**Hand-over after the site visit: solar panel cleaning field robot**

A university group studies how dust builds up on solar farms, and how to control robots that remove it. They need a self-driving ground vehicle that carries an arm with a roller brush and dry-cleans the glass as it drives beside a row. They will build 50 a year for their own test sites.

**Work**
- Tables tilt 30° to 50°; their lower edge is 0.6 m above ground. One pass must clean a strip 1 m wide, measured up the slope.
- Rows are uneven. The brush must follow the glass without leaning on it.
- The arm also carries other instruments: 12.5 kg on the flange, cleaning head included, 1.1 m reach, flange to ISO 9409-1-50-4-M6.
- The group must be able to read and change the motor control of every arm joint, and to move sensors about the vehicle with hand tools.

**Vehicle**
- At most 1,250 × 800 mm without the arm, for the lanes, and 220 kg, for the trailer.
- 3 km/h on gravel and grass, 15° trailer ramps, 90 mm stones under the belly.
- 51.2 V supply, to suit their chargers. About 2,300 W installed, three hours on a charge.
- Dust, and short showers.

**Safety**
- A stop button halts everything, the vehicle within 0.3 m. Freeing the button must not restart it.
- Nothing live may be exposed when the battery is changed.

**Money and making**
- Parts for €45,000 a robot.
- Their workshop is a small sheet-metal and machine shop with two fitters. It can buy work in, but no tool made for a single part may cost over €3,000.

---

**1. What the brief asks in newtons**

I size at 220 kg, which is 2,160 N.
- A 15° ramp takes 2,160 × sin 15° = 560 N. With a tenth of the weight for rolling, that is about 775 N.
- 12.5 kg on the flange in the cleaning pose, 0.96 m out, puts 118 N m on the shoulder. With the arm's own weight I estimate 206 N m there and 121 at the elbow. Stretched out level it is 308 and 142.

**2. Six wheels, turned by their sides**

- Steered wheels need extra drives and joints.
- Four fixed wheels on the same 724 mm base carry the load, but all four scrub sideways in a turn.
- I use six, with the middle axle 5 mm lower. It takes more weight where the tyre slides least. If the middle pair carried everything, each tyre would bear 110 kg of its 130.

Six hub motors would mean six gearboxes and drivers. The cost target decides for one 750 W gearmotor a side, with sealed 428 chains to the axles.
- Two motors at 100 N m on 168 mm tyres push 1,190 N against the 775 needed.
- At the 150 N m limit a chain pulls 150 / 0.0305 = 4.9 kN. It breaks at 33 kN, but the motor's shaft is rated at 5 kN, so that current limit must stay.
- The 25 mm C45 axle next to the motor is bent most when its own wheel is in the air. Two chains then pull it the same way with 4.9 kN each, between bearings 115 mm apart. That gives about 217 N m, or 141 MPa before the keyway's notch. C45 yields from about 305 MPa, so a single such pull won't bend it. Fatigue at the keyway, torque included, must still be worked out, and may call for a tempered steel.

**3. A tub with its chains in the walls**

Each side has two 6.35 mm aluminium walls with a 62 mm chain bay between them. They carry the axle bearings and are welded to a folded 3 mm floor. Windows in the outer walls open the bays, so chains are serviced with lid and cage in place.

The 20 kg battery lies low in the middle. Lifting it out upward would mean taking off the cage and the arm, so it comes down through the floor on a tray. The price is that the wheels must stand on 150 mm blocks. The last screws could drop the pack on the fitter's hands, so a flat jack must carry the tray first, on a plate at most 200 mm wide that leaves the screws free. With the tyres sunk, the floor is then 110 + 150 = 260 mm up. Pack and tray are 157 mm high, which leaves 103 mm for a jack that folds to 95 mm with its plate on. Blocks of 100 mm would leave it only 53. Its poles are sunk in a touch-safe socket, and the plug is pulled first through a hatch.

**4. A cage that can be rearranged**

A welded frame would be cheaper, but every new sensor would need new holes. Slotted 40 mm section takes a nut anywhere. The arm stands on a 12.7 mm deck plate across two rails. At full stretch its 308 N m over 200 mm puts 0.8 kN on each outer screw.

**5. An arm whose joints can be opened**

A bought arm usually keeps its motor control closed, so we build our own. Six axes let it place and turn a tool freely. Links of 613 and 572 mm plus 120 mm at the wrist reach 1.3 m.

Planetary gears with 0.1° of play would let the tool wander 2 mm at that reach, and they seldom leave room for cables. I choose hollow strain wave units, 100 to 1, with frameless motors. Each unit's crossed roller bearing carries the next link. Three joint sizes serve six axes:

| Axis | Needs | Continuous / peak |
|---|---|---|
| Base, on a 15° slope | 308 × sin 15° = 80 N m | 280 / 400 |
| Shoulder, cleaning | 206 | 280 / 400 |
| Elbow, cleaning | 121 | 140 / 190 |
| Wrist 1 and 2, load alone, 0.25 m off | 31 | 40 / 54 |
| Wrist 3, brush rubbing at one end only, 27 N × 0.57 m | 15 | 40 / 54 |

The shoulder's continuous figure is 3.5 N m × 100 × 0.8.

A spring-lifted pin locks each rotor by catching a toothed star. The star is held by friction, so a sudden catch slips before it harms the gear. The large one slips at 350 N m, above the 308 of full stretch and below the reducer's 433.

The upper arm is a 108 × 3 mm tube. 308 N m stresses its plain section to 12 MPa.

**6. A brush that feels the glass**

- The 180 × 1,100 mm roller hangs under a 30 × 60 mm slotted spine. A 100 W gearmotor drives it by a 1 to 1 toothed belt. 2.4 N m gives 27 N at the bristle tips.
- A six-axis force sensor behind the flange measures how hard the brush presses. Two distance sensors, 520 mm apart up the slope, watch the glass ahead of the brush.

**7. Cables**

Power and one data pair run from board to board through the hollow joints. Brush, camera and distance sensors need more cores, so these go through an outside hose. Its loops limit the joints: the base turns from -90° to 45°, the last two wrists ±45°.

**8. Stopping and supply**

- Installed power is 1,500 W for the wheels, 615 for the arm, 100 for the brush and about 100 for electronics. 2,300 W draws 45 A, behind an 80 A fuse.
- The stop button opens two channels of a safety relay. Arm, brush and wheels are told to stop at once; the contactor drops at 0.5 s, without load. A separate reset button is needed to restart.

**9. Making 50 a year under the tool limit**

- Tub, covers, rim plates, brake stars: laser-cut sheet, folded where needed. No tools.
- Joint housings and elbow bend: sand-cast A356, machined at their ends. Milling from solid wastes most of the block, and a die breaks the tool limit.
- Caps, control plates, boxes, sensor housings: printed in PA12 powder. A mould would break the limit for 50 to 150 pieces a year.
- Shafts, motor cans, flanges, collars: turned, then drilled in jigs.
- Rails and posts: sawn section, drilled and tapped.
- Rim halves: spun steel.
- Gaskets and pads: laser-cut foam and rubber.
- Bought: reducers, motors, bearings, chains, sprockets, tyres, battery, drivers, sensors, brush.

**10. Order of assembly**

1. Clinch the nuts into the walls; weld and coat the tub.
2. Fit bearings, axles, motors, chains and guides, then the lid.
3. Raise the battery on its tray, plug it in with the main fuses left out and their cover on, close the hatch.
4. Slide the cage together with its nuts loaded. The floor with the electronics goes in before the top rails. Bolt the cage on through six brackets.
5. Add controls, sensors and wheels. Each rim's halves have five screws of their own, so a wheel comes off with its tyre inflated.
6. Build each joint on the bench, then assemble the arm from the foot outward.
7. Add head and hose. Last, through the hatch, pull the battery plug, put in the main fuses, fit their cover and plug in again.

**11. Check against the brief**

- Size: met. 1,124 mm from isolator knob to lidar, 690 mm over the tyres.
- Mass: to be weighed. 160 kg is budgeted; a sum of parts points to about 184.
- Strip: met, 1.1 m of brush. Wrist 1 sets the tilt: from the drawn pose, 30° to 50° take 63° to 83° of its 0° to 120°. The brush reaches down to about 0.5 m, below the 0.6 m edge.
- Following the glass: to be tested.
- Reach: met, 1.3 m.
- Payload: within the continuous ratings in the cleaning pose by estimate, to be tested. Missed as a holding load at full stretch, where shoulder and elbow need 308 and 142 N m against 280 and 140 continuous. The elbow needs its 142 whenever forearm and wrist are stretched out level. The arm may only pass through such poses, so the joints' program must accept no resting pose in which shoulder or elbow would carry more than its continuous rating. At the 1.1 m asked, a straight, raised arm needs 308 × 1.1 / 1.3 = 261 and 142 × 1.1 / 1.3 = 120 N m. That leaves the shoulder only 19 N m, on estimated weights, so a test must show that it can hold this.
- Flange: met.
- Open joint control: to be tested. The driver boards are our own, but their circuit and program are still to be made, and must be ready before the first robot runs.
- Movable sensors: met, by the slotted cage.
- Speed: met. 62 rpm on tyres sunk to 160 mm gives 3.7 km/h.
- Ramp: enough push by the working above; grip and tipping to be tested.
- Stones: met. 102 mm under the tray's screw heads with the tyres sunk.
- Supply: met, 51.2 V and about 2,300 W.
- Three hours: to be tested. 51.2 V × 40 Ah = 2,048 Wh allows 680 W on average. Rolling at 3 km/h takes 216 N × 0.83 m/s = 180 W, brush and electronics 200. Whether the other 300 W cover the arm and all losses has to be worked out; if not, the battery must grow.
- Stop: 1.1² / (2 × 2.5) = 0.24 m, which leaves relay and driver about 0.05 s to react; to be tested on gravel. The brush is only switched off: its run-down is to be measured, and if it keeps turning it needs a driver that brakes. No restart on release: met.
- Battery change: met, with the isolator turned off before the hatch is opened. Main fuse and charge socket under it stay live until the plug is pulled, so the fuse holder has a touch-safe cover over its terminals, and the socket has touch-safe poles and moulded-on leads. Pack and plug have no bare poles.
- Dust and showers: tub, arm and power box are sealed, to be tested. Missed in the cage: arm controller and network switch have open terminals and only side windows, so the robot must go under cover in rain. Each of the two needs a closed sheet-metal box with sealed cable entries; room for it and a way out for the controller's heat have to be worked out. The model that follows doesn't have these two boxes, and they must be drawn before it is released. Whatever else stands in the open, such as computer, router and buttons, is bought sealed.
- €45,000: not costed. Two wheel motors, three joint sizes, sand casting and printing serve it. A priced parts list is due before release.
- Tool limit: not costed. The casting patterns and the rim mandrel are to be priced first.
- 50 a year with two fitters: not shown. They have about a week for each robot; the hours must be added up, and any excess bought in.

Weak spots still open: the hose's last loop bends on about 95 mm, 2.5 diameters, so it is a wearing part, and a bending test must set when to change it. A robot with a dead battery must be jacked up where it stands, or have its brakes fed through the charge socket; the group has yet to say whether that suits its sites. A jack can sink into grass, so all six wheels must rest on their blocks before anyone reaches under.

design.py (build123d, millimetres) builds the pieces and their assembly, and ends with product, the parts list, where each made piece names the folder of its shop programs. Its other words: bodies: what moves as one, the first standing still; joins: how the copies of a body hold; joints: a tree, each at 0 in the pose drawn; stops: copies that meet at the end of a range; couples: gears, screws, belts and cables; followers: pushed along until they touch; rolls: how it runs on the floor; springs: their two ends; cables: drawn only; order: each copy with the way it comes from, and how far; show: about six seconds of the product at work; along: threaded on before the wire is fixed; yearly: how many are made in a year; spec: the ratings, loads, sizes and flows of such a product; drives: what moves each axis; tools: tool points with their payload. Part 1 of 6:

FILE: design.py
"""Six-wheeled solar panel cleaning robot: skid-steered base, slotted-aluminium cage, six-axis arm and roller brush."""
import contextlib
import functools
import math
from dataclasses import dataclass

from build123d import *


UP = (Align.CENTER, Align.CENTER, Align.MIN)
DOWN = (Align.CENTER, Align.CENTER, Align.MAX)
PITCH = {2: 0.4, 3: 0.5, 4: 0.7, 5: 0.8, 6: 1, 8: 1.25, 12: 1.75}  # metric coarse
TAP_DRILL = {3: 2.5, 4: 3.3, 5: 4.2, 6: 5, 8: 6.8, 12: 10.2}
CLEAR = {3: 3.4, 4: 4.5, 5: 5.5, 6: 6.6, 8: 9, 12: 13.5}
SLIP = 0.03  # off a pilot's diameter
PLUG = 0.1  # off the diameter of a spigot or can that goes into a casting
TIGHT = 0.01  # on a rotor's bearing seat, k5
BAND_GRIP, BEAD_GRIP = 1.8, 3.2  # a sealing band and a tyre's bead are this much smaller inside than their seats
GLUE, ROUGH_GLUE = 0.06, 0.3  # play of a bonded seat: machined, and printed or as drawn
LEAD = 0.5  # lead-in chamfer
WASHERS = {5: (10, 5.3, 1), 6: (12, 6.4, 1.6), 8: (16, 8.4, 1.6)}  # ISO 7089
WASHER = WASHERS[8]
CLINCH = {4: (5.4, 7.9, 2), 5: (6.4, 8.7, 2), 6: (8.7, 11, 4), 8: (10.5, 12.7, 5.5), 12: (17, 20.6, 8.5)}  # self-clinching nuts: hole, across, height

# ---------------------------------------------------------------- base
BASE_X = -20  # middle of the tub, from the middle of the lower rails
TUB_LENGTH, TUB_WIDTH = 900, 400
TUB_BOTTOM, TUB_KNEE, TUB_TOP = 118, 155, 280
TUB_RAMP = 85  # run of the sloping ends of the floor
SHEET, WALL, BEND_R = 3.04, 6.35, 4
NOTCH_WIDTH, NOTCH_DEPTH, NOTCH_SLOPE = 190, 34, 8
THIN_SHEET = 1.9
POCKET_DEPTH, POCKET_HAT, POCKET_WIDTH, POCKET_LOW = 24, 104, 340, 192  # the hand hold behind each notch
POCKET_SCREWS = [(y, z) for y in (-155, 155) for z in (205, 251)]
INNER_WALL = 125  # its face toward the battery, from the middle
OUTER_WALL = TUB_WIDTH / 2 - WALL
LID_GASKET, LID_GASKET_FREE = 2, 3  # squeezed and free
LID_SCREWS = (-418, -345, -210, -75, 75, 210, 345, 418)
HATCH_X, HATCH, HATCH_LAP = 312, (200, 300), 20  # over fuses, contactor and wheel driver
CHAIN_PITCH, ROLLER, CHAIN_INNER, CHAIN_WIDTH, CHAIN_PLATE = 12.7, 8.51, 7.75, 20.6, 12  # sealed 428 chain, which runs on ISO 606 08B-1 sprockets
SPROCKET_TEETH, SPROCKET_OD, SPROCKET_WIDTH, SPROCKET_HUB, SPROCKET_LENGTH = 15, 66, 7.2, 45, 28
SPROCKET_R = CHAIN_PITCH / 2 / math.sin(math.pi / SPROCKET_TEETH)
AXLE_LINKS, MOTOR_LINKS = 72, 34
AXLE_PITCH = (AXLE_LINKS - SPROCKET_TEETH) * CHAIN_PITCH / 2
MOTOR_X = AXLE_PITCH - (MOTOR_LINKS - SPROCKET_TEETH) * CHAIN_PITCH / 2
AXLE_DROP = 5  # the middle axle lies this much lower, and takes more of the weight in a turn; the tyres are drawn unloaded, and flatten 8 mm under it and 3 at the ends
AXLE_SLOPE = math.degrees(math.asin(AXLE_DROP / AXLE_PITCH))
CHAIN_PLANES = (145, 145 + SPROCKET_LENGTH)  # from the middle of the vehicle
GUIDE_X, GUIDE_D, GUIDE_SLEEVE = 130, 30, (18, 4.5)  # chain guides; their bolts grip with 5 kN against a thrust of 2.1
GUIDE_NUT = (20, 30, 7)  # heavy slot nut
GUIDE_TRAVEL = (-36, 2)  # takes up 8 mm of an axle chain's 914
GUIDE_Y = SPROCKET_R + CHAIN_PLATE / 2 + GUIDE_D / 2 + 0.1
AXLE_D, AXLE_PLAY, AXLE_START, AXLE_END, AXLE_COLLAR = 25, 0.02, 88, 312, 30
KEY_WIDTH, KEY_HEIGHT, KEY_DEPTH, KEY_TOP = 8, 7, 4, 15.8  # DIN 6885 A for a 25 mm shaft
KEYS = ((169, 50), (284, 40))  # middle, from the middle of the vehicle, and length
UNIT_BOLTS, UNIT_FOOT, UNIT_HEIGHT, UNIT_BOSS = 99, 16, 36, 68  # size 205, for M12 bolts
AXLE_PORT, PORT_COVER_D = 67, 84  # lets the sprockets through the outer wall
BAY_AT, BAY_WINDOW, BAY_LAP = (230, 24), (104, 96), 14  # a hand hole into the chain bay between each two axles
GEARMOTOR_D, GEARMOTOR_LENGTH, GEARMOTOR_FLANGE, GEARMOTOR_BOLTS, GEARMOTOR_PILOT = 80, 232, 88, 70, 50
GEARMOTOR_FOOT, GEARMOTOR_SHAFT, MOTOR_KEY = 12, 36, (19.5, 25)  # the key's middle and length
MOTOR_PLATE, MOTOR_TRAVEL, PLATE_BOLTS = 9.53, 4, [(-58, -32), (-58, 32), (-42, 58), (42, 58)]  # slides to tension the motor's chain
PLATE_REAR, JACK_SCREW = -79, 16  # two set screws in this edge bear on the bolts, and take the chain's pull
MOTOR_FACE = INNER_WALL - MOTOR_PLATE
WHEEL_TORQUE = (100, 150)  # N m a side, rated and at the driver's current limit: 3.3 and 4.9 kN in a chain that breaks at 33; turning on the spot takes about 50
TYRE_R, TYRE_WIDTH, CARCASS_R, LUGS = 168, 125, 157, 14
TRACK = 564  # the lugs pass 11 mm from the brackets
RIM_R, RIM_INSIDE, RIM_FLANGE_R, RIM_SHEET, RIM_DISC_R = 76.2, 84, 86, 1.52, 67  # 6 inch rim
VALVE_D, VALVE_Z, VALVE_R = 8.3, 12, 59
RIM_BOLTS, RIM_BOLT_R, RIM_BOLT_ANGLE = 5, 52, 22
RIM_PLATE, RIM_PLATE_D, RIM_SCREW_R = 4.76, 124, 55  # backs the outer half, and takes the rim's own five screws from behind
HUB_D, HUB_COLLAR, HUB_FLANGE_D, HUB_FLANGE, HUB_END, HUB_WASHER = 38, 42, 124, 6.35, 314, 4.76
HUB_SCALLOP, HUB_SCALLOP_R = 20, 56  # between the flange's bolts
HUB_START = TUB_WIDTH / 2 + THIN_SHEET + UNIT_HEIGHT
BATTERY = (376, 170, 148)
BATTERY_SOCKET, BATTERY_SOCKET_Z, BATTERY_PLUG = (42, 18, 14), 122, (50, 26, 22)  # sunk in its front face; the grip of the plug
STRAP_X, STRAP_WIDTH, STRAP_SHEET, STRAP_FOOT, STRAP_PLAY = 105, 30, 1.9, 28, 1
BATTERY_PAD, BATTERY_PAD_FREE, BATTERY_PAD_LENGTH = 4, 6, 110  # foam on three sides of each strap, squeezed and free
BRACKET_X, BRACKET_WIDTH, BRACKET_LOW, BRACKET_TOP, BRACKET_PLATE = 418, 94, 250, 385, 7.94
BRACKET_SCREWS, BRACKET_SINK = [(-15, 264), (15, 264)], 18.5
TRAY, TRAY_OPENING, TRAY_GASKET, TRAY_GASKET_FREE = (440, 264), (400, 190), 1.7, 2  # the battery comes out downward on it, and opens the way to both motors' plates
TRAY_SCREWS = [(x, y) for x in (-210, -145, -65, 0, 65, 145, 210) for y in (-110, 110) if abs(x) != 210] + [(x, y) for x in (-210, 210) for y in (-90, -30, 30, 90)]

# ---------------------------------------------------------------- cage
MODULE = 40
CAGE_WIDTH, RAIL_LENGTH, CAGE_LENGTH = 400, 1000, 690
RAIL_LOW, CAGE_TOP, BRIDGE_TOP = 300, 675, 767
RAIL_TOP, POST_TOP = RAIL_LOW + 2 * MODULE, CAGE_TOP - MODULE
RAIL_Y, CROSS_LENGTH = (CAGE_WIDTH - MODULE) / 2, CAGE_WIDTH - 2 * MODULE
REAR = -RAIL_LENGTH / 2
REAR_X, FRONT_X = REAR + MODULE / 2, REAR + CAGE_LENGTH - MODULE / 2  # the corner posts
REAR_POST_Y, GUSSET, GUSSET_HOLE, GUSSET_FLOOR = 45, 40, 22, 6
BRIDGE_X, ROUTER_RAIL_X = -438, -285
TOWER_X, TOWER_Y, TOWER_TOP = 445, 75, 603
MAST_X, MAST_TOP, MAST_END = 315, 762, 490
ACCESS = 7.5  # holes for the key, in line with each end screw
ARM_X, DECK_SIZE, DECK_PLATE, DECK_RAILS, DECK_SINK = -10, 240, 12.7, 100, 22
DECK_SCREWS = [(x, y) for x in (-DECK_RAILS, DECK_RAILS) for y in (-100, 0, 100)]
FLOOR_X, FLOOR_WIDTH = (-458, 148), 384  # equipment floor
FLOOR_WINDOW = (330, 130)  # under the controller
FLOOR_SCREWS = [(x, y) for x in (-420, -150, 120) for y in (-RAIL_Y, RAIL_Y)]
POWER_BOX, POWER_AT, POWER_WALL, POWER_SCREW = (162, 134, 120), (-210, 107), 4, 9.5  # behind the controller; its lid's screws stand so far in
POWER_PORT, POWER_PORT_D = (104, 452), 60  # y and z of the cable entry in each of its ends
REAR_LEADS = {"feed": (3, 14, 7), "switched": (-18, 10, 7), "data": (-22, -6, 4), "brush": (23, -11, 3), "button": (24, -1, 4)}  # y, z in the entry, and diameter
FRONT_LEADS = {"arm": (-16, 12, 8), "24 V": (-6, -20, 5), "12 V": (4, -20, 5), "relay": (23, -11, 4), "arm stop": (24, -1, 4), "reset": (23, 9, 3)}
CONTROLLER, CONTROLLER_AT, CONTROLLER_LIFT = (451, 168, 150), (-80, -46), 42
CONTROLLER_FEET = [(x, y) for x in (-190, 190) for y in (-60, 60)]
HANDLE_AT, HANDLE_SPAN, HANDLE_HEIGHT = (-122, -152), 75, 28
WINDOW_SHEET, PANEL = 2, 6
WINDOW_X, WINDOW_Z = (-490, 188), (387, 673)
WINDOW_SCREWS = [(REAR_X, 400), (FRONT_X, 400), (FRONT_X, 615), (-170, 655), (140, 655), (REAR_X, 475)]
LIGHT_PLATE, LIGHT_AT, LIGHT_BOSS, LIGHT_RING, LIGHTS = (206, 180), (-370, 555), 78, (37, 53), 12
LIGHT_SCREWS = [(-436, 655), (-311, 655), (REAR_X, 621), (REAR_X, 520)]
BUTTON_PLATE, BUTTON_X, BUTTON_Z, BUTTON_STEP, BUTTON_D = (74, 90), -254, 609, 32, 16
BUTTON_SCREW_STEP = 44
STOP_Y, STOP_Z, STOP_PLATE, STOP_HOLE, STOP_SCREW_STEP, STOP_DISC = -118, 608, 76, 22.3, 50, (60, 1)
ISOLATOR_Y, ISOLATOR_Z, ISOLATOR_BOX, ISOLATOR_TABS, ISOLATOR_WALL = 65, 587, (66, 76, 42), (39, -78), 3.5
ISOLATOR_TOP, ISOLATOR_FOOT, ISOLATOR_SCREWS = 31, 22, [(x, y) for x in (-26, 26) for y in (24, -40)]  # above the knob; the slanted foot; at the lid's corners
LIDAR_X, LIDAR_D, SHELF = 500, 103, 5
LIDAR_TIERS = (16, 38, 18)  # base, window, top
ANTENNA_X, ANTENNA_SCREWS = 438, 42
ROUTER, ROUTER_Y = (150, 170, 24), -50
BRIDGE_CLIPS = (-105, 143)

# ---------------------------------------------------------------- arm
SHOULDER_HEIGHT, UPPER_ARM, FOREARM = 181, 613, 572
UPPER_OFFSET, FOREARM_OFFSET, WRIST_OFFSET = 176, 39, 174  # along the shoulder's axis, from the base's
WRIST_STEP, FLANGE_STEP = 120, 117
POSE = (0, 59, -92, 85, 0, -1.5)  # base, shoulder, elbow, wrists 1 to 3
ARM_PAYLOAD, HEAD_KG = 12.5, 8  # kg at the flange, and what the head takes of it
TOOL_SPEED = 1000  # mm/s, the controller's limit for every point of the arm: a stop at full reach then gives 3 J of the 14 that would tip the vehicle
GAP, BAND_LIP = 0.7, 0.2  # between two links, and how far the sealing band's lip is squeezed there
FOOT_D, FOOT_RIM, FOOT_BOLT_R, FOOT_BORE, FOOT_NOTCH, FOOT_SEAT = 190, 36, 85, 150, 40, 32.5
FOOT_NOTCH_R, FOOT_NOTCH_ANGLE, FOOT_DOWEL, FOOT_CABLE_Z = 8.5, 58, 8, 18
CAP_WALL, CAP_BEAD, CAP_LIP, CAP_SEAT, CAP_SLEEVE = 2.5, 4, 1, 5, 1.5  # the lip and the screws' sleeves bear on the housing; a sleeve is so much wider than its screw
CAP_GASKET, CAP_GASKET_FREE = 2, 3  # closed-cell foam, squeezed and free
STAR_SHEET, STAR_TEETH, STAR_LIFT, SHIM, SNAP_RING_WIDTH = 1.9, 6, 6, 1, 2.3  # pin brake
WAVE_FITTED, WAVE_FREE, WAVE_BITE = 2.2, 4.2, 0.2  # a wave spring is drawn this far into what it presses
PIN_D, PIN_STEM, PIN_COLLAR, PIN_COLLAR_HEIGHT, PIN_GUIDE, PIN_STROKE, SPRING_FITTED = 5, 4, 8.5, 2, 10, 2.5, 3.5
BOARD, BOARD_LIFT, BOARD_SCREWS, PIN_ANGLE, LEADS_ANGLE, PLUG_OFFSET = 1.6, 19, (30, 150, 270), 100, 330, 7
RING_HEIGHT, RING_WIDTH, RING_LEDGE, HEAD_HEIGHT, HEAD_GAP, HEAD_ANGLES = 4, 3, 1, 2, 0.5, (225, 135)  # encoders
TUBE_STEP, TUBE_PLAY, TUBE_HUB, LEAD_PITCH = 1, 0.04, (4.5, 6), 7  # off the cable tube's ends, and in its bearing; wall and height of its hub; between a motor's three leads
OUTPUT_PILOT, TUBE_BEARING = 3.5, 4  # depth of the output flange's recess, width of the cable tube's bearing
BUS_CORE, BUS_PITCH = 2.5, 3  # each 1.5 mm2 core and the data pair; between them
PLUG_LENGTH, FLAT_BUS, FLAT_LEADS = 17.5, 3.7, 2.2  # Micro-Fit 3.0, mated; how high the leads of its right-angle plugs lie over the board
FLAT_MOTOR_PLUG, FLAT_PEG = (8.5, -19.5), (4.3, 3)  # on the wrists' board; a right-angle header's peg lies so far ahead of its pins, and is so thick
CABLE_BEND = 3.1  # radius, in a cable's diameters
CAN_LIP, FLOAT, FLOAT_FREE, FLOAT_WIDTH = 1.5, 1.5, 3, 2.5  # behind the rotor's bearing: the lip, and the wave washer between them
COLLAR_SPIGOT, COLLAR_PIN = 25, (4, 6)  # bonded into a tube, and clocked by two flush pins
TOOL_HOUSING, SENSOR_D, SENSOR_HEIGHT, SENSOR_BOLT_R = 34, 80, 18, 25
SENSOR_PILOT, SENSOR_PIN = (40, 2.5), (3, 8, 3.5)  # on both faces of the force sensor; the pin's diameter, length and head
DIAMOND_LAND, DIAMOND_GRIP = 0.25, 0.03  # of a diamond pin: each land, in diameters, and what its shank is over size
TOOL_BOARD, TOOL_BOARD_LIFT, TOOL_BOARD_SCREW_R = 51, 2, 15
FLANGE_D, FLANGE_BOLT_R, FLANGE_PILOT, FLANGE_PIN = 63, 25, 31.5, 6  # ISO 9409-1-50-4-M6
ADAPTER_PIN = (FLANGE_PIN, 14, 6)  # diameter, length and head
HOSE_D, HOSE_GRIP, HOSE_RING, HOSE_RING_WIDTH, BAND = 38, 1, 50, 22, 2
UPPER_HOLDERS, UPPER_HOSE, FOREARM_HOLDER, FOREARM_HOSE = (160, 508), 102, 140, 88
SADDLE, SADDLE_BAR, HUMP_Z, HOSE_STRAP = (52, 34, 9), (28, 3), 17, 18  # a holder's foot; the bar in it that the strap draws onto the tube, and the centre of its crown
RING_LATCH, BUCKLE, BUCKLE_ANGLE = (36, 8), (10, 22, 4), -48

# ---------------------------------------------------------------- head: z = 0 is the tool flange's face, +y runs up the panel
ADAPTER, ADAPTER_BOSS, ADAPTER_SCREWS = (70, 170, 8), 18, [(x, y) for x in (-15, 15) for y in (-72, 72)]
SPINE_LENGTH, SPINE_Y, SPINE_MODULE = 1120, -20, 30
SPINE_TOP = -ADAPTER_BOSS - ADAPTER[2]
SPINE_Z = SPINE_TOP - SPINE_MODULE / 2
BRUSH_D, BRUSH_Z, BRUSH_ROWS, BRUSH_GAP = 180, -163, 24, 10
CORE_D, CORE_WALL, JOURNAL, STUB_PLUG = 40, 2, 12, 25
END_PLATE, END_SOCKET, END_WALL, END_SIDE, END_SETTING = 14, 56, 7, 12, 1.5
END_SCREWS = [(x, z) for x in (-15, 15) for z in (14, 42)]
DRIVE_WEB = (19, 60)  # on each side of the brush's motor
PULLEY_TEETH, BELT_PITCH, BELT_TEETH, BELT_WIDTH = 20, 5, 90, 15  # HTD 5M
PULLEY_R = PULLEY_TEETH * BELT_PITCH / math.pi / 2
BELT_CENTRES = (BELT_TEETH - PULLEY_TEETH) * BELT_PITCH / 2
BELT_TRAVEL = (-5, 1.5)  # the motor slides so far on its plate, to fit and tension the belt
SLIDE_WIDTH, SLIDE_Y, SLIDE_PLATE, SLIDE_SCREWS = 76, (-22, 32), 6.35, [(x, y) for y in (-8, 12) for x in (-SPINE_MODULE, SPINE_MODULE)]  # from the motor's axis
INSERT, BELT_JACK = (6, 10), 16  # for the plate's screws; the two set screws that bear on these and take the belt's pull
BRUSH_MOTOR_D, BRUSH_MOTOR_LENGTH, BRUSH_MOTOR_BOLT_R = 42, 118, 17.5
COVER_DEPTH, COVER_SCREWS = 33, [(x, y) for x in (-27, 27) for y in (22, 138)]
OUTRIGGER_STEP, OUTRIGGER_LENGTH = 260, 120
STALK_X, STALK_Y, STALK_LENGTH, HOSE_END_X = 250, -10, 285, 125


@dataclass(frozen=True)
class Section:
    """Slotted aluminium section, by one cell."""
    module: float
    slot: float
    lip: float
    cavity: float
    floor: float  # from the cell's middle
    floor_width: float
    void: float  # in each corner
    radius: float
    thread: int  # of the core


SECTION_40 = Section(40, 8.2, 4.5, 20, 8.5, 13.6, 5.8, 3, 8)
SECTION_30 = Section(30, 8.2, 2.2, 16, 6, 9.2, 3.6, 2, 8)
SECTION_20 = Section(20, 6.2, 1.8, 11, 4, 5.8, 0, 1.5, 6)


@dataclass(frozen=True)
class Socket:
    """Where two pieces of the arm meet: a spigot in a bore, with a circle of radial screws under a rubber band. The bore opens toward +z."""
    name: str
    d: float
    bore: float
    depth: float
    band: float
    screw: int
    length: int
    screws: int
    screw_z: float  # two diameters or so behind the mouth

    rebate = property(lambda s: s.d - 3)


LARGE_SOCKET = Socket("Large", 149, 138, 15.5, 14, 4, 12, 16, -8.2)
ROOT_SOCKET = Socket("Root", 134, 122, 15.5, 14, 4, 12, 16, -8.2)
MEDIUM_SOCKET = Socket("Medium", 120, 109, 13.5, 12, 3, 10, 12, -7.5)
SMALL_SOCKET = Socket("Small", 90, 80, 14.5, 11, 3, 8, 10, -6.5)
SOCKETS = (LARGE_SOCKET, ROOT_SOCKET, MEDIUM_SOCKET, SMALL_SOCKET)


@dataclass(frozen=True)
class Reducer:
    """Hollow strain wave unit of the high-torque series, 100 to 1, with its crossed roller output bearing"""
    size: int
    steady: float  # N m: its limit for average torque
    peak: float  # and for repeated peaks
    od: float
    flange: float
    pcd: float
    screw: int
    body: float
    depth: float
    out_z: float
    length: float
    bore: float
    shaft: float
    out_d: float
    out_pcd: float
    out_screw: int
    in_d: float
    in_pcd: float
    in_screw: int
    grams: tuple


@dataclass(frozen=True)
class Motor:
    """Frameless 48 V torque motor"""
    od: float
    stack: float
    length: float
    gap_d: float
    bore: float
    torque: float
    amps: float
    grams: tuple


@dataclass(frozen=True)
class Joint:
    """One size of joint. Heights are from the reducer's seat toward the cap, but for seat itself, out_face and ring_top, which are from the housing's end."""
    name: str
    socket: Socket
    reducer: Reducer
    motor: Motor
    bearing: tuple  # bore, outside, width, grams
    snap_ring: tuple  # groove, thickness
    can: float
    can_flange: float
    shaft_bore: float
    shaft_floor: float
    tube: tuple  # outside, wall, and the outside of its bearing
    tracks: tuple  # radii at which the motor's and the output's encoder are read
    board: float
    board_bore: float
    wall: float
    cap: tuple  # depth on the axis, slant of its rim, screw, screws, first angle
    screws: tuple  # lengths at the reducer's flange, its output, its input and the cap
    speed: float
    peak: float  # N m at the driver's current limit
    plugs: tuple  # x of the bus's two plugs on the board
    lead: float  # diameter of each of the motor's leads
    wave: tuple  # the brake's wave spring: outside, thickness, waves, newtons as fitted
    shim: float  # outside of the ring behind it
    preload: tuple  # the rear bearing's wave washer: thickness, waves, newtons as fitted
    flat_plugs: bool = False  # right-angle plugs, where the cap is too low for upright ones

    d = property(lambda j: j.socket.d)
    rated = property(lambda j: min(j.reducer.steady, round(j.motor.torque * RATIO * EFFICIENCY)))
    seat = property(lambda j: j.reducer.flange + j.reducer.screw + 0.5)
    out_face = property(lambda j: j.seat - j.reducer.out_z)
    ring_top = property(lambda j: j.seat + j.can_flange + 14)
    input_end = property(lambda j: j.reducer.length - j.reducer.out_z - 1)
    stack_z = property(lambda j: j.input_end + 2.5)
    floor_z = property(lambda j: j.stack_z + (j.motor.stack + j.motor.length) / 2 + 2)
    bearing_top = property(lambda j: j.floor_z + j.bearing[2])
    rear = property(lambda j: j.bearing_top + FLOAT + CAN_LIP)
    clip_z = property(lambda j: j.rear + STAR_LIFT + STAR_SHEET + WAVE_FITTED + SHIM)
    board_z = property(lambda j: j.rear + BOARD_LIFT)
    shaft_end = property(lambda j: j.board_z - HEAD_HEIGHT - HEAD_GAP)
    pin_r = property(lambda j: j.bearing[1] / 2 + 3.5)
    post_r = property(lambda j: j.pin_r + 1)
    tube_seat = property(lambda j: j.tube[0] - TUBE_STEP)
    tube_z = property(lambda j: -j.socket.depth - TUBE_HUB[1])  # from the housing's end


# Cleaning with the full payload asks 206 N m of the shoulder and 121 of the elbow; stretched out level, 308 and 142.
RATIO, EFFICIENCY = 100, 0.8
LARGE = Joint("Large", LARGE_SOCKET, Reducer(32, 281, 433, 142, 11, 132, 5, 115, 32.5, 25, 65.5, 36, 44, 97, 72, 5, 54, 45, 4, (3060, 900, 400)),
              Motor(100, 22, 34, 75, 62, 3.5, 13, (375, 300, 240)), (65, 85, 10, 130), (63.2, 1.5), 122, 4, 56, 8, (30, 1.5, 37), (26.5, 17.5), 110, 28, 4.5, (30, 12, 4, 6, 30), (25, 12, 12, 12),
              120, 400, (-37.2, 22.4), 3, (78, 0.74, 4, 340), 85, (0.5, 6, 100))
MEDIUM = Joint("Medium", MEDIUM_SOCKET, Reducer(25, 140, 204, 115, 9, 102, 4, 90, 27.5, 21, 55.5, 29, 35, 76, 57, 4, 44, 38, 3, (1428, 420, 200)),
               Motor(85, 18, 29, 63, 51, 1.8, 10, (230, 165, 155)), (55, 72, 9, 83), (53.5, 1.5), 95, 3, 46, 8, (25, 1.5, 32), (21.5, 14), 92, 22, 4.5, (23, 10, 3, 3, 60), (20, 10, 12, 10),
               180, 190, (-24.8, 24.6), 2.5, (66, 0.55, 4, 190), 68, (0.5, 5, 80))
SMALL = Joint("Small", SMALL_SOCKET, Reducer(17, 51, 70, 84, 7, 74, 3, 64, 28.5, 20, 56.5, 19, 24, 54, 40, 3, 32, 27, 3, (680, 200, 120)),
              Motor(60, 10, 19, 43, 33, 0.5, 5.5, (68, 70, 54)), (40, 52, 7, 33), (38.5, 1.5), 68, 3, 33, 16, (15, 1.5, 21), (14.7, 9.5), 69, 14, 4, (20, 9, 3, 3, 60), (16, 8, 20, 10),
              180, 54, (-28, 12.5), 2, (48, 0.5, 3, 85), 50, (0.4, 4, 50), True)


@dataclass(frozen=True)
class Housing:
    """A joint's T-shaped casting: z runs from its end to the top of the cap, the branch points along +x."""
    name: str
    joint: Joint
    branch_z: float
    branch: float  # to the end of what it carries
    socket: Socket
    top: float
    blend: float


BASE_HOUSING = Housing("Base housing", LARGE, 78, UPPER_OFFSET - 78, LARGE_SOCKET, 173, 10)
SHOULDER_HOUSING = Housing("Shoulder housing", LARGE, 78, 98, ROOT_SOCKET, 164, 10)
ELBOW_HOUSING = Housing("Elbow housing", MEDIUM, 63, 77, MEDIUM_SOCKET, 138, 8)
FOREARM_HOUSING = Housing("Forearm housing", SMALL, 67, 63, SMALL_SOCKET, 128, 6)
WRIST_HOUSING = Housing("Wrist housing", SMALL, 52, WRIST_STEP - 52, SMALL_SOCKET, 113, 8)
HOUSINGS = (BASE_HOUSING, SHOULDER_HOUSING, ELBOW_HOUSING, FOREARM_HOUSING, WRIST_HOUSING)
FOOT_HEIGHT = SHOULDER_HEIGHT - BASE_HOUSING.branch_z
BEND_X, BEND_Y, BEND_STRAIGHT, BEND_WALL = UPPER_OFFSET - ELBOW_HOUSING.branch_z - FOREARM_OFFSET, 84, 18, 7
UPPER_TUBE, FOREARM_TUBE = (108, 3), (85, 2.5)  # outside, wall
ROOT_CONE, TOP_CONE, FOREARM_CONE = 22, 9, 4
UPPER_TUBE_LENGTH = UPPER_ARM - SHOULDER_HOUSING.branch - ELBOW_HOUSING.branch - ROOT_CONE - TOP_CONE
FOREARM_TUBE_LENGTH = FOREARM - BEND_Y - FOREARM_HOUSING.branch - 2 * FOREARM_CONE
FLANGE_HEIGHT = FLANGE_STEP - WRIST_HOUSING.branch_z - TOOL_HOUSING - SENSOR_HEIGHT


# ================================================================ features that many pieces share
def polar(r, angle, z=0.0):
    return Vector(r * math.cos(math.radians(angle)), r * math.sin(math.radians(angle)), z)


def ring_of(r, count, z=0.0, start=0.0):
    return [polar(r, start + k * 360 / count, z) for k in range(count)]


def frame(origin, x, z):
    return Plane(origin=origin, x_dir=x, z_dir=z).location


def point(place, *at):
    return (place * Pos(*at)).position


def way(place, *along):
    return point(place, *(along or (0, 0, 1))) - place.position


@dataclass(frozen=True)
class Bore:
    """A drilled hole, perhaps tapped, countersunk or reamed."""
    at: Vector
    along: Vector
    d: float
    depth: float
    tap: int = 0
    thread: float = 0
    sink: float = 0
    ream: bool = False
    through: bool = True
    pointed: bool = False

    def moved(self, place):
        return Bore(point(place, self.at), way(place, self.along), self.d, self.depth, self.tap, self.thread, self.sink, self.ream, self.through, self.pointed)

    def seat(self, lift=0.0):
        """Where a screw's head bears, so far above the mouth."""
        return Plane(origin=self.at - self.along * lift, z_dir=-self.along).location


def plain(at, along, d, depth, **more):
    return Bore(Vector(at), Vector(along).normalized(), d, depth, **more)


def tapped(at, along, m, length, through=False):
    return plain(at, along, TAP_DRILL[m], length if through else length + 2 * PITCH[m], tap=m, thread=length, through=through)


def drill(bores):
    """Cuts the holes from the part that is being built. Threads are plain, at their major diameter."""
    tools = []
    for b in bores:
        r = b.d / 2
        if b.tap:
            wall = [(b.tap / 2, -0.1), (b.tap / 2, b.thread)] + [(r, b.thread), (r, b.depth)] * (b.depth > b.thread)
        else:
            wall = [(b.sink / 2, -2), (b.sink / 2, 0), (r, b.sink / 2 - r), (r, b.depth)] if b.sink else [(r, 0), (r, b.depth)]
        tip = 0.3 * b.d if (b.ream or b.pointed) and not b.through else 0
        outline = Wire.make_polygon([(x, 0, z) for x, z in ((0, wall[0][1]), *wall, (0, b.depth + tip))])
        tools.append(Plane(origin=b.at, z_dir=b.along) * Solid.revolve(Face(outline), 360, Axis.Z))
    add(tools, mode=Mode.SUBTRACT)


def half_section(profile):
    with BuildSketch(Plane.XZ) as section:
        with BuildLine():
            Polyline(*profile, close=True)
        make_face()
    return section.sketch


def turned(profile, bores=()):
    """A piece that is revolved about z from (radius, z) corners, then drilled."""
    with BuildPart() as piece:
        revolve(half_section(profile), Axis.Z)
        if bores:
            drill(bores)
    return piece.part


def sleeve_profile(od, bore, length, edge=0.0):
    if not edge:
        return [(bore / 2, 0), (od / 2, 0), (od / 2, length), (bore / 2, length)]
    return [(bore / 2, 0), (od / 2 - edge, 0), (od / 2, edge), (od / 2, length - edge), (od / 2 - edge, length), (bore / 2, length)]


def sleeve(od, bore, length, edge=0.0):
    return turned(sleeve_profile(od, bore, length, edge))


def plate(outline, thickness, bores=()):
    with BuildPart() as piece:
        extrude(outline, amount=thickness, dir=(0, 0, 1))
        if bores:
            drill(bores)
    return piece.part


def ring_outline(od, bore):
    with BuildSketch() as ring:
        Circle(od / 2)
        Circle(bore / 2, mode=Mode.SUBTRACT)
    return ring.sketch


def folded(corners, thickness, radius, y0, y1):
    """Bent sheet: corners are (x, z) on its middle surface, and it runs from y0 to y1."""
    with BuildPart() as piece:
        with BuildSketch(Plane.XZ.offset(-y0)):
            with BuildLine():
                FilletPolyline(*corners, radius=radius + thickness / 2)
            trace(line_width=thickness)
        extrude(amount=y1 - y0, dir=(0, 1, 0))
    return piece.part


def rounded_box(length, width, height, radius, bores=()):
    with BuildPart() as piece:
        with BuildSketch():
            RectangleRounded(length, width, radius)
        extrude(amount=height)
        if bores:
            drill(bores)
    return piece.part


# ================================================================ standard parts
HEADS = {  # across, height, key
    "ISO4762": {3: (5.5, 3, 2.5), 4: (7, 4, 3), 5: (8.5, 5, 4), 6: (10, 6, 5), 8: (13, 8, 6)},
    "ISO7380": {3: (5.7, 1.65, 2), 4: (7.6, 2.2, 2.5), 5: (9.5, 2.75, 3), 6: (10.5, 3.3, 4), 8: (14, 4.4, 5)},
    "ISO10642": {3: (6.72, 1.86, 2), 4: (8.96, 2.48, 2.5), 5: (11.2, 3.1, 3), 8: (17.92, 4.96, 5)},
    "ISO4017": {8: (13, 5.3, 0), 12: (18, 7.5, 0)},
    "ISO4026": {3: (3, 0, 1.5), 4: (4, 0, 2), 6: (6, 0, 3)},
    "TAPPING": {3.5: (6.6, 2.9, 2)}}
SLOT_NUT, SLOT_NUT_RIB = (13, 16, 5), (7.8, 2)
SMALL_NUT, SMALL_NUT_RIB = (9, 12, 3), (5.8, 1.2)  # for a 6 mm slot


def make_screw(kind, d, length):
    across, height, key = HEADS[kind][d]
    sunk = kind in ("ISO10642", "ISO4026")
    with BuildPart() as screw:
        Cylinder(d / 2, length, align=DOWN)
        if kind == "ISO4762":
            Cylinder(across / 2, height, align=UP)
        elif kind == "ISO10642":
            Cone(d / 2, across / 2, height, align=DOWN)
        elif kind == "ISO4017":
            with BuildSketch():
                RegularPolygon(across / 2, 6, major_radius=False)
            extrude(amount=height)
        elif height:
            revolve(half_section([(0, 0), (across / 2, 0), (across / 2, 0.15 * height), (0.43 * across, 0.5 * height), (0.2 * across + 0.3, height), (0, height)]), Axis.Z)
        if key:
            with BuildSketch(Plane.XY.offset(0 if sunk else height)):
                RegularPolygon(key / 2, 6, major_radius=False)
            extrude(amount=-0.5 * d, mode=Mode.SUBTRACT)
    return screw.part


def make_slot_nut(d, size=SLOT_NUT, rib=SLOT_NUT_RIB):
    """Its shoulders bear under the slot's lips at z = 0; the slot runs along y."""
    with BuildPart() as nut:
        Box(*size, align=DOWN)
        chamfer(nut.edges().filter_by(Axis.Y).group_by(Axis.Z)[0], 1.5)
        Box(rib[0], size[1], rib[1], align=UP)
        Hole(d / 2)
    return nut.part


def make_clinch_nut(d):
    shank, across, height = CLINCH[d]
    return turned([(d / 2, -0.9), (shank / 2, -0.9), (shank / 2, 0), (across / 2, 0), (across / 2, height), (d / 2, height)])


def make_insert():
    """Heat-set, M5."""
    return turned([(2.5, 0), (INSERT[0] / 2, 0), (INSERT[0] / 2, -INSERT[1]), (2.5, -INSERT[1])])


def make_dowel(d, length):
    return sleeve(d, 0, length, d / 10)


def make_diamond_pin(d, length, head):
    """The head's tip is z = 0. It bears on two lands toward x and is relieved toward y, so it clocks a piece that a pilot centres"""
    r, land = (d - SLIP) / 2, DIAMOND_LAND * d
    with BuildPart() as pin:
        revolve(half_section([(0, 0), (r - d / 10, 0), (r, d / 10), (r, head), ((d + DIAMOND_GRIP) / 2, head), ((d + DIAMOND_GRIP) / 2, length - d / 10), (r - d / 10, length), (0, length)]), Axis.Z)
        with BuildSketch():
            Circle(d)
            Polygon((r, land / 2), (0, r - land / 2), (-r, land / 2), (-r, -land / 2), (0, land / 2 - r), (r, -land / 2), align=None, mode=Mode.SUBTRACT)
        extrude(amount=head, mode=Mode.SUBTRACT)
    return pin.part


def make_key(length):
    """DIN 6885 A, lying along z with its underside on x = 0."""
    with BuildPart() as key:
        with BuildSketch(Plane.YZ):
            SlotOverall(length, KEY_WIDTH, rotation=90)
        extrude(amount=KEY_HEIGHT)
    return key.part


def make_bearing_ring(bore, outside, width, inner):
    land, ball = (bore + 0.32 * (outside - bore)) / 2, 0.16 * (outside - bore)

    def race(play):
        low, high = width / 2 - ball - play, width / 2 + ball + play
        return [(land + play, 0), (land + play, low), (land + ball + play, low), (land + ball + play, high), (land + play, high), (land + play, width)]

    r = outside / 2
    return turned([(bore / 2, 0), *race(0), (bore / 2, width)] if inner else [*race(0.1), (r - 0.3, width), (r, width - 0.3), (r, 0.3), (r - 0.3, 0)])


def make_snap_ring(groove, thickness):
    """Light series of even section, its gap toward +x."""
    with BuildPart() as ring:
        with BuildSketch():
            add(ring_outline(groove + 2 * SNAP_RING_WIDTH, groove))
            Rectangle(groove, 3, align=(Align.MIN, Align.CENTER), mode=Mode.SUBTRACT)
        extrude(amount=thickness)
    return ring.part


# ================================================================ base
def tub_line(inset):
    """The floor's corners in side view, so far inside its outer face."""
    slope = math.atan2(TUB_KNEE - TUB_BOTTOM, TUB_RAMP)
    half = [(TUB_LENGTH / 2 - TUB_RAMP - inset * math.tan(slope / 2), TUB_BOTTOM + inset),
            (TUB_LENGTH / 2 - inset, TUB_KNEE + inset * math.tan(math.pi / 4 - slope / 2)), (TUB_LENGTH / 2 - inset, TUB_TOP)]
    return [(-x, z) for x, z in reversed(half)] + half


NOTCH = [(-NOTCH_WIDTH / 2, TUB_TOP), (NOTCH_SLOPE - NOTCH_WIDTH / 2, TUB_TOP - NOTCH_DEPTH), (NOTCH_WIDTH / 2 - NOTCH_SLOPE, TUB_TOP - NOTCH_DEPTH), (NOTCH_WIDTH / 2, TUB_TOP)]
STRAP_SIDE, STRAP_TOP = BATTERY[1] / 2 + BATTERY_PAD, BATTERY[2] + BATTERY_PAD  # inside
STRAP_SCREW_Y = STRAP_SIDE + STRAP_SHEET + 17
TUB_FLOOR_HOLES = ([plain((s * TUB_LENGTH / 2, y, z), (-s, 0, 0), CLEAR[5], SHEET) for s in (-1, 1) for y, z in POCKET_SCREWS]
                   + [plain((x, y, TUB_BOTTOM), (0, 0, 1), CLINCH[5][0], SHEET) for x, y in TRAY_SCREWS])


def tray_opening():
    """Passes the battery and the feet of its straps."""
    with BuildSketch() as opening:
        RectangleRounded(*TRAY_OPENING, 6)
        with GridLocations(2 * STRAP_X, 0, 2, 1):
            RectangleRounded(STRAP_WIDTH + 6, 2 * (STRAP_SIDE + STRAP_SHEET + STRAP_FOOT + 2), 4)
    return opening.sketch


def tray_blank():
    with BuildSketch() as blank:
        RectangleRounded(*TRAY, 25)
        with Locations(*TRAY_SCREWS):
            Circle(CLEAR[5] / 2, mode=Mode.SUBTRACT)
    return blank.sketch


def battery_tray_outline():
    with BuildSketch() as tray:
        add(tray_blank())
        with GridLocations(2 * STRAP_X, 2 * STRAP_SCREW_Y, 2, 2):
            Circle(CLEAR[6] / 2, mode=Mode.SUBTRACT)
    return tray.sketch


def make_battery_tray():
    return plate(battery_tray_outline(), SHEET)


def tray_gasket_outline():
    with BuildSketch() as gasket:
        add(tray_blank())
        add(tray_opening(), mode=Mode.SUBTRACT)
    return gasket.sketch


def make_tray_gasket():
    return plate(tray_gasket_outline(), TRAY_GASKET_FREE)


def make_tub_floor():
    with BuildPart() as floor:
        add(folded(tub_line(SHEET / 2), SHEET, BEND_R, -OUTER_WALL, OUTER_WALL))
        with BuildSketch(Plane.YZ):
            Polygon(*NOTCH, align=None)
        extrude(amount=TUB_LENGTH, both=True, mode=Mode.SUBTRACT)
        extrude(tray_opening(), amount=TUB_KNEE, dir=(0, 0, 1), mode=Mode.SUBTRACT)
        drill(TUB_FLOOR_HOLES)
    return floor.part


AXLES = (-AXLE_PITCH, 0, AXLE_PITCH)
WALL_TOP = TUB_TOP - TYRE_R  # the walls are drawn about the middle axle


def on_axle_line(x):
    """The point of a wall that lies so far from the middle axle, on the line to the axle at that end."""
    return polar(x, math.copysign(AXLE_SLOPE, x))


UNIT_HOLES = [plain(on_axle_line(x) + Vector(s * UNIT_BOLTS / 2, 0), (0, 0, 1), CLINCH[12][0], WALL) for x in AXLES for s in (-1, 1)]
BAYS = [Vector(s * BAY_AT[0], BAY_AT[1]) for s in (-1, 1)]
BAY_SCREWS = [Vector(s * (BAY_WINDOW[0] + BAY_LAP) / 2, t * (BAY_WINDOW[1] + BAY_LAP) / 2) for s in (-1, 0, 1) for t in (-1, 0, 1) if s or t]
BAY_TAPS = [tapped(at + p + Vector(0, 0, WALL), (0, 0, -1), 4, WALL, True) for at in BAYS for p in BAY_SCREWS]
GUIDES = [on_axle_line(s * GUIDE_X) + Vector(0, GUIDE_Y) for s in (-1, 1)]
MOTOR_AT = on_axle_line(MOTOR_X)


def slot(travel, width):
    """Along y, for a screw that may move between the two ends of travel."""
    with BuildSketch() as cut:
        with Locations((0, sum(travel) / 2)):
            SlotCenterToCenter(travel[1] - travel[0], width, rotation=90)
    return cut.sketch


def wall_outline(corners, port, overrun=0):
    """A side wall with its axle ports and the slots of the chain guides."""
    with BuildSketch() as wall:
        Polygon(*corners, align=None)
        fillet([v for v in wall.vertices() if v.Y < WALL_TOP - 1], BEND_R + SHEET)
        with Locations(*[on_axle_line(x) for x in AXLES]):
            Circle(port / 2, mode=Mode.SUBTRACT)
        with Locations(*GUIDES):
            add(slot((GUIDE_TRAVEL[0] - overrun, GUIDE_TRAVEL[1] + overrun), WASHER[1]), mode=Mode.SUBTRACT)
    return wall.sketch


def outer_wall_outline():
    with BuildSketch() as wall:
        add(wall_outline([(x, z - TYRE_R) for x, z in tub_line(0)], AXLE_PORT))
        with Locations(*BAYS):
            add(bay_window(), mode=Mode.SUBTRACT)
    return wall.sketch


def bay_window():
    with BuildSketch() as window:
        RectangleRounded(*BAY_WINDOW, 15)
    return window.sketch


def chain_cover_outline():
    with BuildSketch() as cover:
        RectangleRounded(BAY_WINDOW[0] + 2 * BAY_LAP, BAY_WINDOW[1] + 2 * BAY_LAP, BAY_LAP / 2)
        with Locations(*BAY_SCREWS):
            Circle(CLEAR[4] / 2, mode=Mode.SUBTRACT)
    return cover.sketch


def make_chain_cover():
    """With the wheel before it off, it opens the way to the chains' connecting links, the guide and the motor's sprocket. Lid and cage stay on"""
    return plate(chain_cover_outline(), SHEET)


def chain_cover_gasket_outline():
    with BuildSketch() as gasket:
        add(chain_cover_outline())
        add(bay_window(), mode=Mode.SUBTRACT)
    return gasket.sketch


def make_chain_cover_gasket():
    return plate(chain_cover_gasket_outline(), TRAY_GASKET_FREE)


WALL_WINDOWS, WALL_WINDOW_Y, WALL_WINDOW_HEIGHT = ((-275, 240), (0, 210), (355, 90)), 72, 48  # middle and length


def inner_wall_outline():
    """It stands on the floor, and its top stops the lid once the gasket is squeezed"""
    _, (knee_x, knee_z), (heel_x, heel_z) = tub_line(SHEET)[:3]
    end = knee_x + THIN_SHEET + 2
    half = [(end + POCKET_DEPTH + 4, WALL_TOP + LID_GASKET), (end, WALL_TOP - 50), (end, knee_z + (end - knee_x) * (heel_z - knee_z) / (heel_x - knee_x) - TYRE_R), (heel_x, heel_z - TYRE_R)]
    with BuildSketch() as wall:
        add(wall_outline(half + [(-x, y) for x, y in reversed(half)], AXLE_D + 15, GUIDE_NUT[1] / 2))
        with Locations(MOTOR_AT):  # the hub of the motor's sprocket drops in from above
            add(slot((0, 2 * WALL_TOP), SPROCKET_HUB + 2 * MOTOR_TRAVEL + 3), mode=Mode.SUBTRACT)
        for x, length in WALL_WINDOWS:
            with Locations((x, WALL_WINDOW_Y)):
                RectangleRounded(length, WALL_WINDOW_HEIGHT, 15, mode=Mode.SUBTRACT)
        with Locations(BAYS[0]):  # a hand's way from the chain bay to the inner bearing's bolts
            add(bay_window(), mode=Mode.SUBTRACT)
    return wall.sketch


BRACKET_HOLES = [plain((s * BRACKET_X + x, z - TYRE_R, 0), (0, 0, 1), CLINCH[8][0], WALL) for s in (-1, 0, 1) for x, z in BRACKET_SCREWS]
PLATE_HOLES = [plain(MOTOR_AT + Vector(x, y), (0, 0, 1), CLINCH[8][0], WALL) for x, y in PLATE_BOLTS]
LID_TAPS = [tapped((x, WALL_TOP, WALL / 2), (0, -1, 0), 3, 8) for x in LID_SCREWS]


def make_outer_wall():
    return plate(outer_wall_outline(), WALL, UNIT_HOLES + BRACKET_HOLES + BAY_TAPS + LID_TAPS)


def make_inner_wall():
    return plate(inner_wall_outline(), WALL, UNIT_HOLES + PLATE_HOLES)


MOTOR_BOLTS = [(s * GEARMOTOR_BOLTS / 2, t * GEARMOTOR_BOLTS / 2) for s in (-1, 1) for t in (-1, 1)]
MOTOR_TAPS = [tapped((x, y, 0), (0, 0, 1), 8, MOTOR_PLATE, True) for x, y in MOTOR_BOLTS]
JACK_TAPS = [tapped((PLATE_REAR, y, MOTOR_PLATE / 2), (1, 0, 0), 6, x - MOTOR_TRAVEL - PLATE_REAR, True) for x, y in PLATE_BOLTS[:2]]


def motor_plate_outline():
    half, ear, top = GEARMOTOR_FLANGE / 2 + 1, PLATE_BOLTS[-1][0] + 15, PLATE_BOLTS[-1][1] + 12
    with BuildSketch() as outline:
        Polygon((half + 3, -half), (half + 3, 28), (ear, half), (ear, top), (-ear, top), (PLATE_REAR, half), (PLATE_REAR, -half), align=None)
        fillet(outline.vertices(), 6)
        Circle(GEARMOTOR_PILOT / 2 + 0.2, mode=Mode.SUBTRACT)
        with Locations(*PLATE_BOLTS):
            SlotCenterToCenter(2 * MOTOR_TRAVEL, CLEAR[8], mode=Mode.SUBTRACT)
    return outline.sketch


def make_motor_plate():
    return plate(motor_plate_outline(), MOTOR_PLATE, MOTOR_TAPS + JACK_TAPS)


def flange_unit_outline(boss, hole):
    """The oval of a bearing unit, with its two bolt holes."""
    ear = 15.5
    slant = math.degrees(math.acos((boss / 2 - ear) / (UNIT_BOLTS / 2)))
    flank = [Vector(UNIT_BOLTS / 2, 0) + polar(ear, slant), polar(boss / 2, slant)]
    upper = flank + [Vector(-p.X, p.Y) for p in reversed(flank)]
    with BuildSketch() as oval:
        Polygon(*upper, *[-p for p in upper], align=None)
        Circle(boss / 2)
        with GridLocations(UNIT_BOLTS, 0, 2, 1):
            Circle(ear)
            Circle(hole / 2, mode=Mode.SUBTRACT)
    return oval.sketch


def port_cover_outline():
    with BuildSketch() as cover:
        add(flange_unit_outline(PORT_COVER_D, CLEAR[12]))
        Circle(AXLE_COLLAR / 2 + 2, mode=Mode.SUBTRACT)
    return cover.sketch


def make_port_cover():
    """Closes the axle's port behind the outer bearing"""
    return plate(port_cover_outline(), THIN_SHEET)


def slot_cover_outline():
    reach = GUIDE_TRAVEL[1] - GUIDE_TRAVEL[0]
    with BuildSketch() as cover:
        add(slot((-reach, reach), 22))
        Circle(WASHER[1] / 2, mode=Mode.SUBTRACT)
    return cover.sketch


def make_slot_cover():
    """Closes a guide's slot wherever the guide is set"""
    return plate(slot_cover_outline(), THIN_SHEET)


POCKET_HALF = [(POCKET_HAT, POCKET_DEPTH), (POCKET_HAT, THIN_SHEET / 2), (POCKET_WIDTH / 2, THIN_SHEET / 2)]
POCKET_LINE = [(-x, z) for x, z in reversed(POCKET_HALF)] + POCKET_HALF
POCKET_HOLES = [plain((y, z - POCKET_LOW, 0), (0, 0, 1), CLINCH[5][0], THIN_SHEET) for y, z in POCKET_SCREWS]


def make_pocket_wall():
    """Shuts the tub behind the notch in its end."""
    with BuildPart() as wall:
        add(folded(POCKET_LINE, THIN_SHEET, 2, 0, TUB_TOP - POCKET_LOW))
        drill(POCKET_HOLES)
    return wall.part


def pocket_floor_outline():
    with BuildSketch() as floor:
        Rectangle(2 * POCKET_HAT - THIN_SHEET, POCKET_DEPTH - THIN_SHEET / 2, align=(Align.CENTER, Align.MIN))
        fillet(floor.vertices().group_by(Axis.Y)[-1], 2.2)
    return floor.sketch


def make_pocket_floor():
    """Level with the notch, so that rain runs out."""
    return plate(pocket_floor_outline(), THIN_SHEET)


STRAP_HALF = [(STRAP_SIDE + STRAP_SHEET / 2, STRAP_TOP + STRAP_SHEET / 2), (STRAP_SIDE + STRAP_SHEET / 2, STRAP_SHEET / 2), (STRAP_SIDE + STRAP_SHEET + STRAP_FOOT, STRAP_SHEET / 2)]

STRAP_LINE = [(-x, z) for x, z in reversed(STRAP_HALF)] + STRAP_HALF
STRAP_HOLES = [plain((s * STRAP_SCREW_Y, 0, 0), (0, 0, 1), CLINCH[6][0], STRAP_SHEET) for s in (-1, 1)]


def make_battery_strap():
    with BuildPart() as strap:
        add(folded(STRAP_LINE, STRAP_SHEET, 2, -STRAP_WIDTH / 2, STRAP_WIDTH / 2))
        drill(STRAP_HOLES)
    return strap.part


def battery_pad_outline():
    with BuildSketch() as pad:
        RectangleRounded(BATTERY_PAD_LENGTH, STRAP_WIDTH, 2)
    return pad.sketch


def make_battery_pad():
    return plate(battery_pad_outline(), BATTERY_PAD_FREE)


def battery_socket_outline():
    """Two cut corners key it."""
    with BuildSketch() as outline:
        Rectangle(*BATTERY_SOCKET[:2])
        chamfer(outline.vertices().group_by(Axis.Y)[-1], 4)
    return outline.sketch


BATTERY_FACE = frame((BATTERY[0] / 2, 0, BATTERY_SOCKET_Z), (0, 1, 0), (1, 0, 0))


def make_battery():
    """Lithium iron phosphate pack. Its poles lie shrouded at the foot of a socket: unplugged, it has nothing live outside"""
    with BuildPart() as pack:
        Box(*BATTERY, align=UP)
        fillet(pack.edges().filter_by(Axis.X), 6)
        Box(2 * STRAP_X - STRAP_WIDTH - STRAP_PLAY, BATTERY[1] - 30, STRAP_TOP + STRAP_SHEET, align=UP)  # its raised lid stands between the straps
        with BuildSketch(Plane(BATTERY_FACE)):
            add(battery_socket_outline())
        extrude(amount=-BATTERY_SOCKET[2], mode=Mode.SUBTRACT)
    return pack.part


def make_battery_plug():
    """Its grip seats on z = 0, and a lead leaves each end"""
    with BuildPart() as plug:
        add(rounded_box(*BATTERY_PLUG, 4))
        extrude(battery_socket_outline(), amount=BATTERY_SOCKET[2], dir=(0, 0, -1))
    return plug.part


@dataclass(frozen=True)
class Unit:
    """A bought case that two M4 screws hold from its base."""
    name: str
    sold_as: str
    size: tuple
    at: tuple
    finish: str
    grams: float
    fins: int = 0

    feet = property(lambda u: [Vector(s * (u.size[0] / 2 - 10), 0, 0) for s in (-1, 1)])
    holes = property(lambda u: [tapped(p, (0, 0, 1), 4, 8) for p in u.feet])


def make_unit(unit):
    length, width, height = unit.size
    with BuildPart() as case:
        add(rounded_box(length, width, height, 3, unit.holes))
        if unit.fins:
            with Locations((0, 0, height)):
                with GridLocations(0, (width - 10) / unit.fins, 1, unit.fins):
                    Box(length, (width - 10) / unit.fins / 2, 6, align=DOWN, mode=Mode.SUBTRACT)
    return case.part


HATCH_UNITS = [  # they hang under the hatch, which takes their heat
    Unit("Wheel driver", "brushless motor driver, two channels, 48 V 2 x 40 A, with encoder inputs, two brake outputs and a two-channel safe stop input (SS1)", (150, 150, 40), (0, -45), "black anodised aluminium", 900, 10),
    Unit("Contactor", "DC contactor 48 V 100 A with precharge, 24 V coil, mirror contact", (70, 50, 55), (-32, 62), "black plastic", 420),
    Unit("Main fuse", "fuse holder with an 80 A and a 20 A fuse, 58 V, with a screwed, touch-safe cover over fuses and terminals", (90, 32, 34), (-17, 106), "black plastic", 110)]
CHARGE_AT, BREATHER_AT, BREATHER_D = (48, 62), (58, 108), 12
HATCH_SCREWS = [Vector(s * (HATCH[0] - HATCH_LAP) / 2, t * (HATCH[1] - HATCH_LAP) / 2) for s in (-1, 0, 1) for t in (-1, 0, 1) if s or t]
LID_HOLES = [(x, s * (OUTER_WALL + WALL / 2)) for s in (-1, 1) for x in LID_SCREWS]
LID_PORT, LID_PORT_D = (-200, 100), 40  # the harness passes here and through the equipment floor
HARNESS = {"feed": (-9, 7, 7), "drive": (2, 11, 7), "return": (11, 0, 7), "data": (2, -9, 4), "coil": (-9, -6, 4), "stop": (0, 0, 4)}  # x, y in the port, and diameter
LID_MARGIN, LID_PLAY = 3, 0.5  # the lid overhangs the walls between the brackets, and stays clear of these


def lid_blank():
    """With its screw holes; those behind a bracket are open to the edge."""
    with BuildSketch() as lid:
        Rectangle(TUB_LENGTH, TUB_WIDTH - 2 * LID_PLAY)
        for s in (-1, 1):
            with Locations(*[(t * BRACKET_X / 2, s * (TUB_WIDTH / 2 - LID_PLAY)) for t in (-1, 1)]):
                RectangleRounded(BRACKET_X - BRACKET_WIDTH - 4, 2 * (LID_MARGIN + LID_PLAY), 2)
        for x, y in LID_HOLES:
            with Locations((x, y)):
                Circle(CLEAR[3] / 2, mode=Mode.SUBTRACT)
                if abs(x) == BRACKET_X:
                    Rectangle(CLEAR[3], 10, align=(Align.CENTER, Align.MIN if y > 0 else Align.MAX), mode=Mode.SUBTRACT)
    return lid.sketch


def hatch_blank(inset=0):
    with BuildSketch() as blank:
        RectangleRounded(HATCH[0] - 2 * inset, HATCH[1] - 2 * inset, 6)
    return blank.sketch


def lid_outline():
    with BuildSketch() as lid:
        add(lid_blank())
        with Locations((HATCH_X, 0)):
            add(hatch_blank(HATCH_LAP), mode=Mode.SUBTRACT)
            with Locations(*HATCH_SCREWS):
                Circle(CLINCH[4][0] / 2, mode=Mode.SUBTRACT)
        with Locations(LID_PORT):
            Circle(LID_PORT_D / 2, mode=Mode.SUBTRACT)
    return lid.sketch


def make_tub_lid():
    return plate(lid_outline(), SHEET)


def lid_gasket_outline():
    with BuildSketch() as gasket:
        add(lid_blank())
        RectangleRounded(TUB_LENGTH - 2 * POCKET_DEPTH - 14, TUB_WIDTH - 30, 10, mode=Mode.SUBTRACT)
    return gasket.sketch


def make_lid_gasket():
    return plate(lid_gasket_outline(), LID_GASKET_FREE)


def hatch_outline():
    with BuildSketch() as hatch:
        add(hatch_blank())
        with Locations(*HATCH_SCREWS, *[Vector(u.at) + p for u in HATCH_UNITS for p in u.feet]):
            Circle(CLEAR[4] / 2, mode=Mode.SUBTRACT)
        for at, d in ((CHARGE_AT, STOP_HOLE), (BREATHER_AT, BREATHER_D)):
            with Locations(at):
                Circle(d / 2, mode=Mode.SUBTRACT)
    return hatch.sketch


def make_hatch():
    return plate(hatch_outline(), SHEET)


def hatch_gasket_outline():
    """The lid's clinch nuts stand in its holes, and stop the hatch once it is squeezed."""
    with BuildSketch() as gasket:
        add(hatch_blank())
        add(hatch_blank(HATCH_LAP), mode=Mode.SUBTRACT)
        with Locations(*HATCH_SCREWS):
            Circle(CLINCH[4][1] / 2 + 0.4, mode=Mode.SUBTRACT)
    return gasket.sketch


def make_hatch_gasket():
    return plate(hatch_gasket_outline(), LID_GASKET_FREE)


def make_charge_socket():
    """With its cap on; the collar seats on z = 0."""
    return turned([(0, -25), (11, -25), (11, 0), (15, 0), (15, 3), (13, 3), (13, 5), (14, 5), (14, 15), (12, 17), (0, 17)])


def make_breather():
    r = BREATHER_D / 2
    return turned([(0, -3), (r - 1, -3), (r + 0.8, 0), (r, 0), (r, SHEET), (r + 3, SHEET), (r + 3, SHEET + 3), (r, SHEET + 5), (0, SHEET + 5)])


def make_cable_entry(hole, wall, leads):
    with BuildPart() as entry:
        add(make_grommet(hole + 0.6, wall, 0))  # squeezed in its hole
        drill([plain((x, y, -2), (0, 0, 1), d, wall + 4) for x, y, d in leads.values()])
    return entry.part


def make_grommet(hole, wall, bore):
    return turned([(bore / 2, -2), (hole / 2 + 3, -2), (hole / 2 + 3, 0), (hole / 2, 0), (hole / 2, wall), (hole / 2 + 3, wall), (hole / 2 + 3, wall + 2), (bore / 2, wall + 2)])


BRACKET_RAIL_SCREWS = [(0, RAIL_LOW + MODULE / 2), (0, RAIL_TOP - MODULE / 2)]
BRACKET_SINKS = [plain((x, z - BRACKET_LOW, BRACKET_PLATE), (0, 0, -1), CLEAR[8], BRACKET_PLATE, sink=BRACKET_SINK) for x, z in BRACKET_SCREWS + BRACKET_RAIL_SCREWS]


def bracket_outline():
    with BuildSketch() as bracket:
        RectangleRounded(BRACKET_WIDTH, BRACKET_TOP - BRACKET_LOW, 10, align=(Align.CENTER, Align.MIN))
    return bracket.sketch


def make_hold_down_bracket():
    """Its screws lie flush, out of the tyres' way."""
    return plate(bracket_outline(), BRACKET_PLATE, BRACKET_SINKS)


def make_flange_unit_housing():
    """With the bearing's outer ring."""
    with BuildPart() as housing:
        extrude(flange_unit_outline(UNIT_BOSS, CLEAR[12]), amount=UNIT_FOOT)
        Cylinder(UNIT_BOSS / 2 - 2, 27, align=UP)
        Hole(17.2)
    return housing.part


UNIT_RING_START = 2
UNIT_GRUB = tapped((-17, 0, UNIT_HEIGHT - 5), (1, 0, 0), 6, 6, True)


def make_flange_unit_ring():
    return turned([(AXLE_D / 2, UNIT_RING_START), (17, UNIT_RING_START), (17, UNIT_HEIGHT), (AXLE_D / 2, UNIT_HEIGHT)], [UNIT_GRUB])


AXLE_LENGTH = AXLE_END - AXLE_START
AXLE_SHOULDERS = (CHAIN_PLANES[1] - SPROCKET_WIDTH / 2 + SPROCKET_LENGTH - AXLE_START, TUB_WIDTH / 2 + THIN_SHEET + UNIT_RING_START - AXLE_START)  # at the sprocket, at the outer bearing
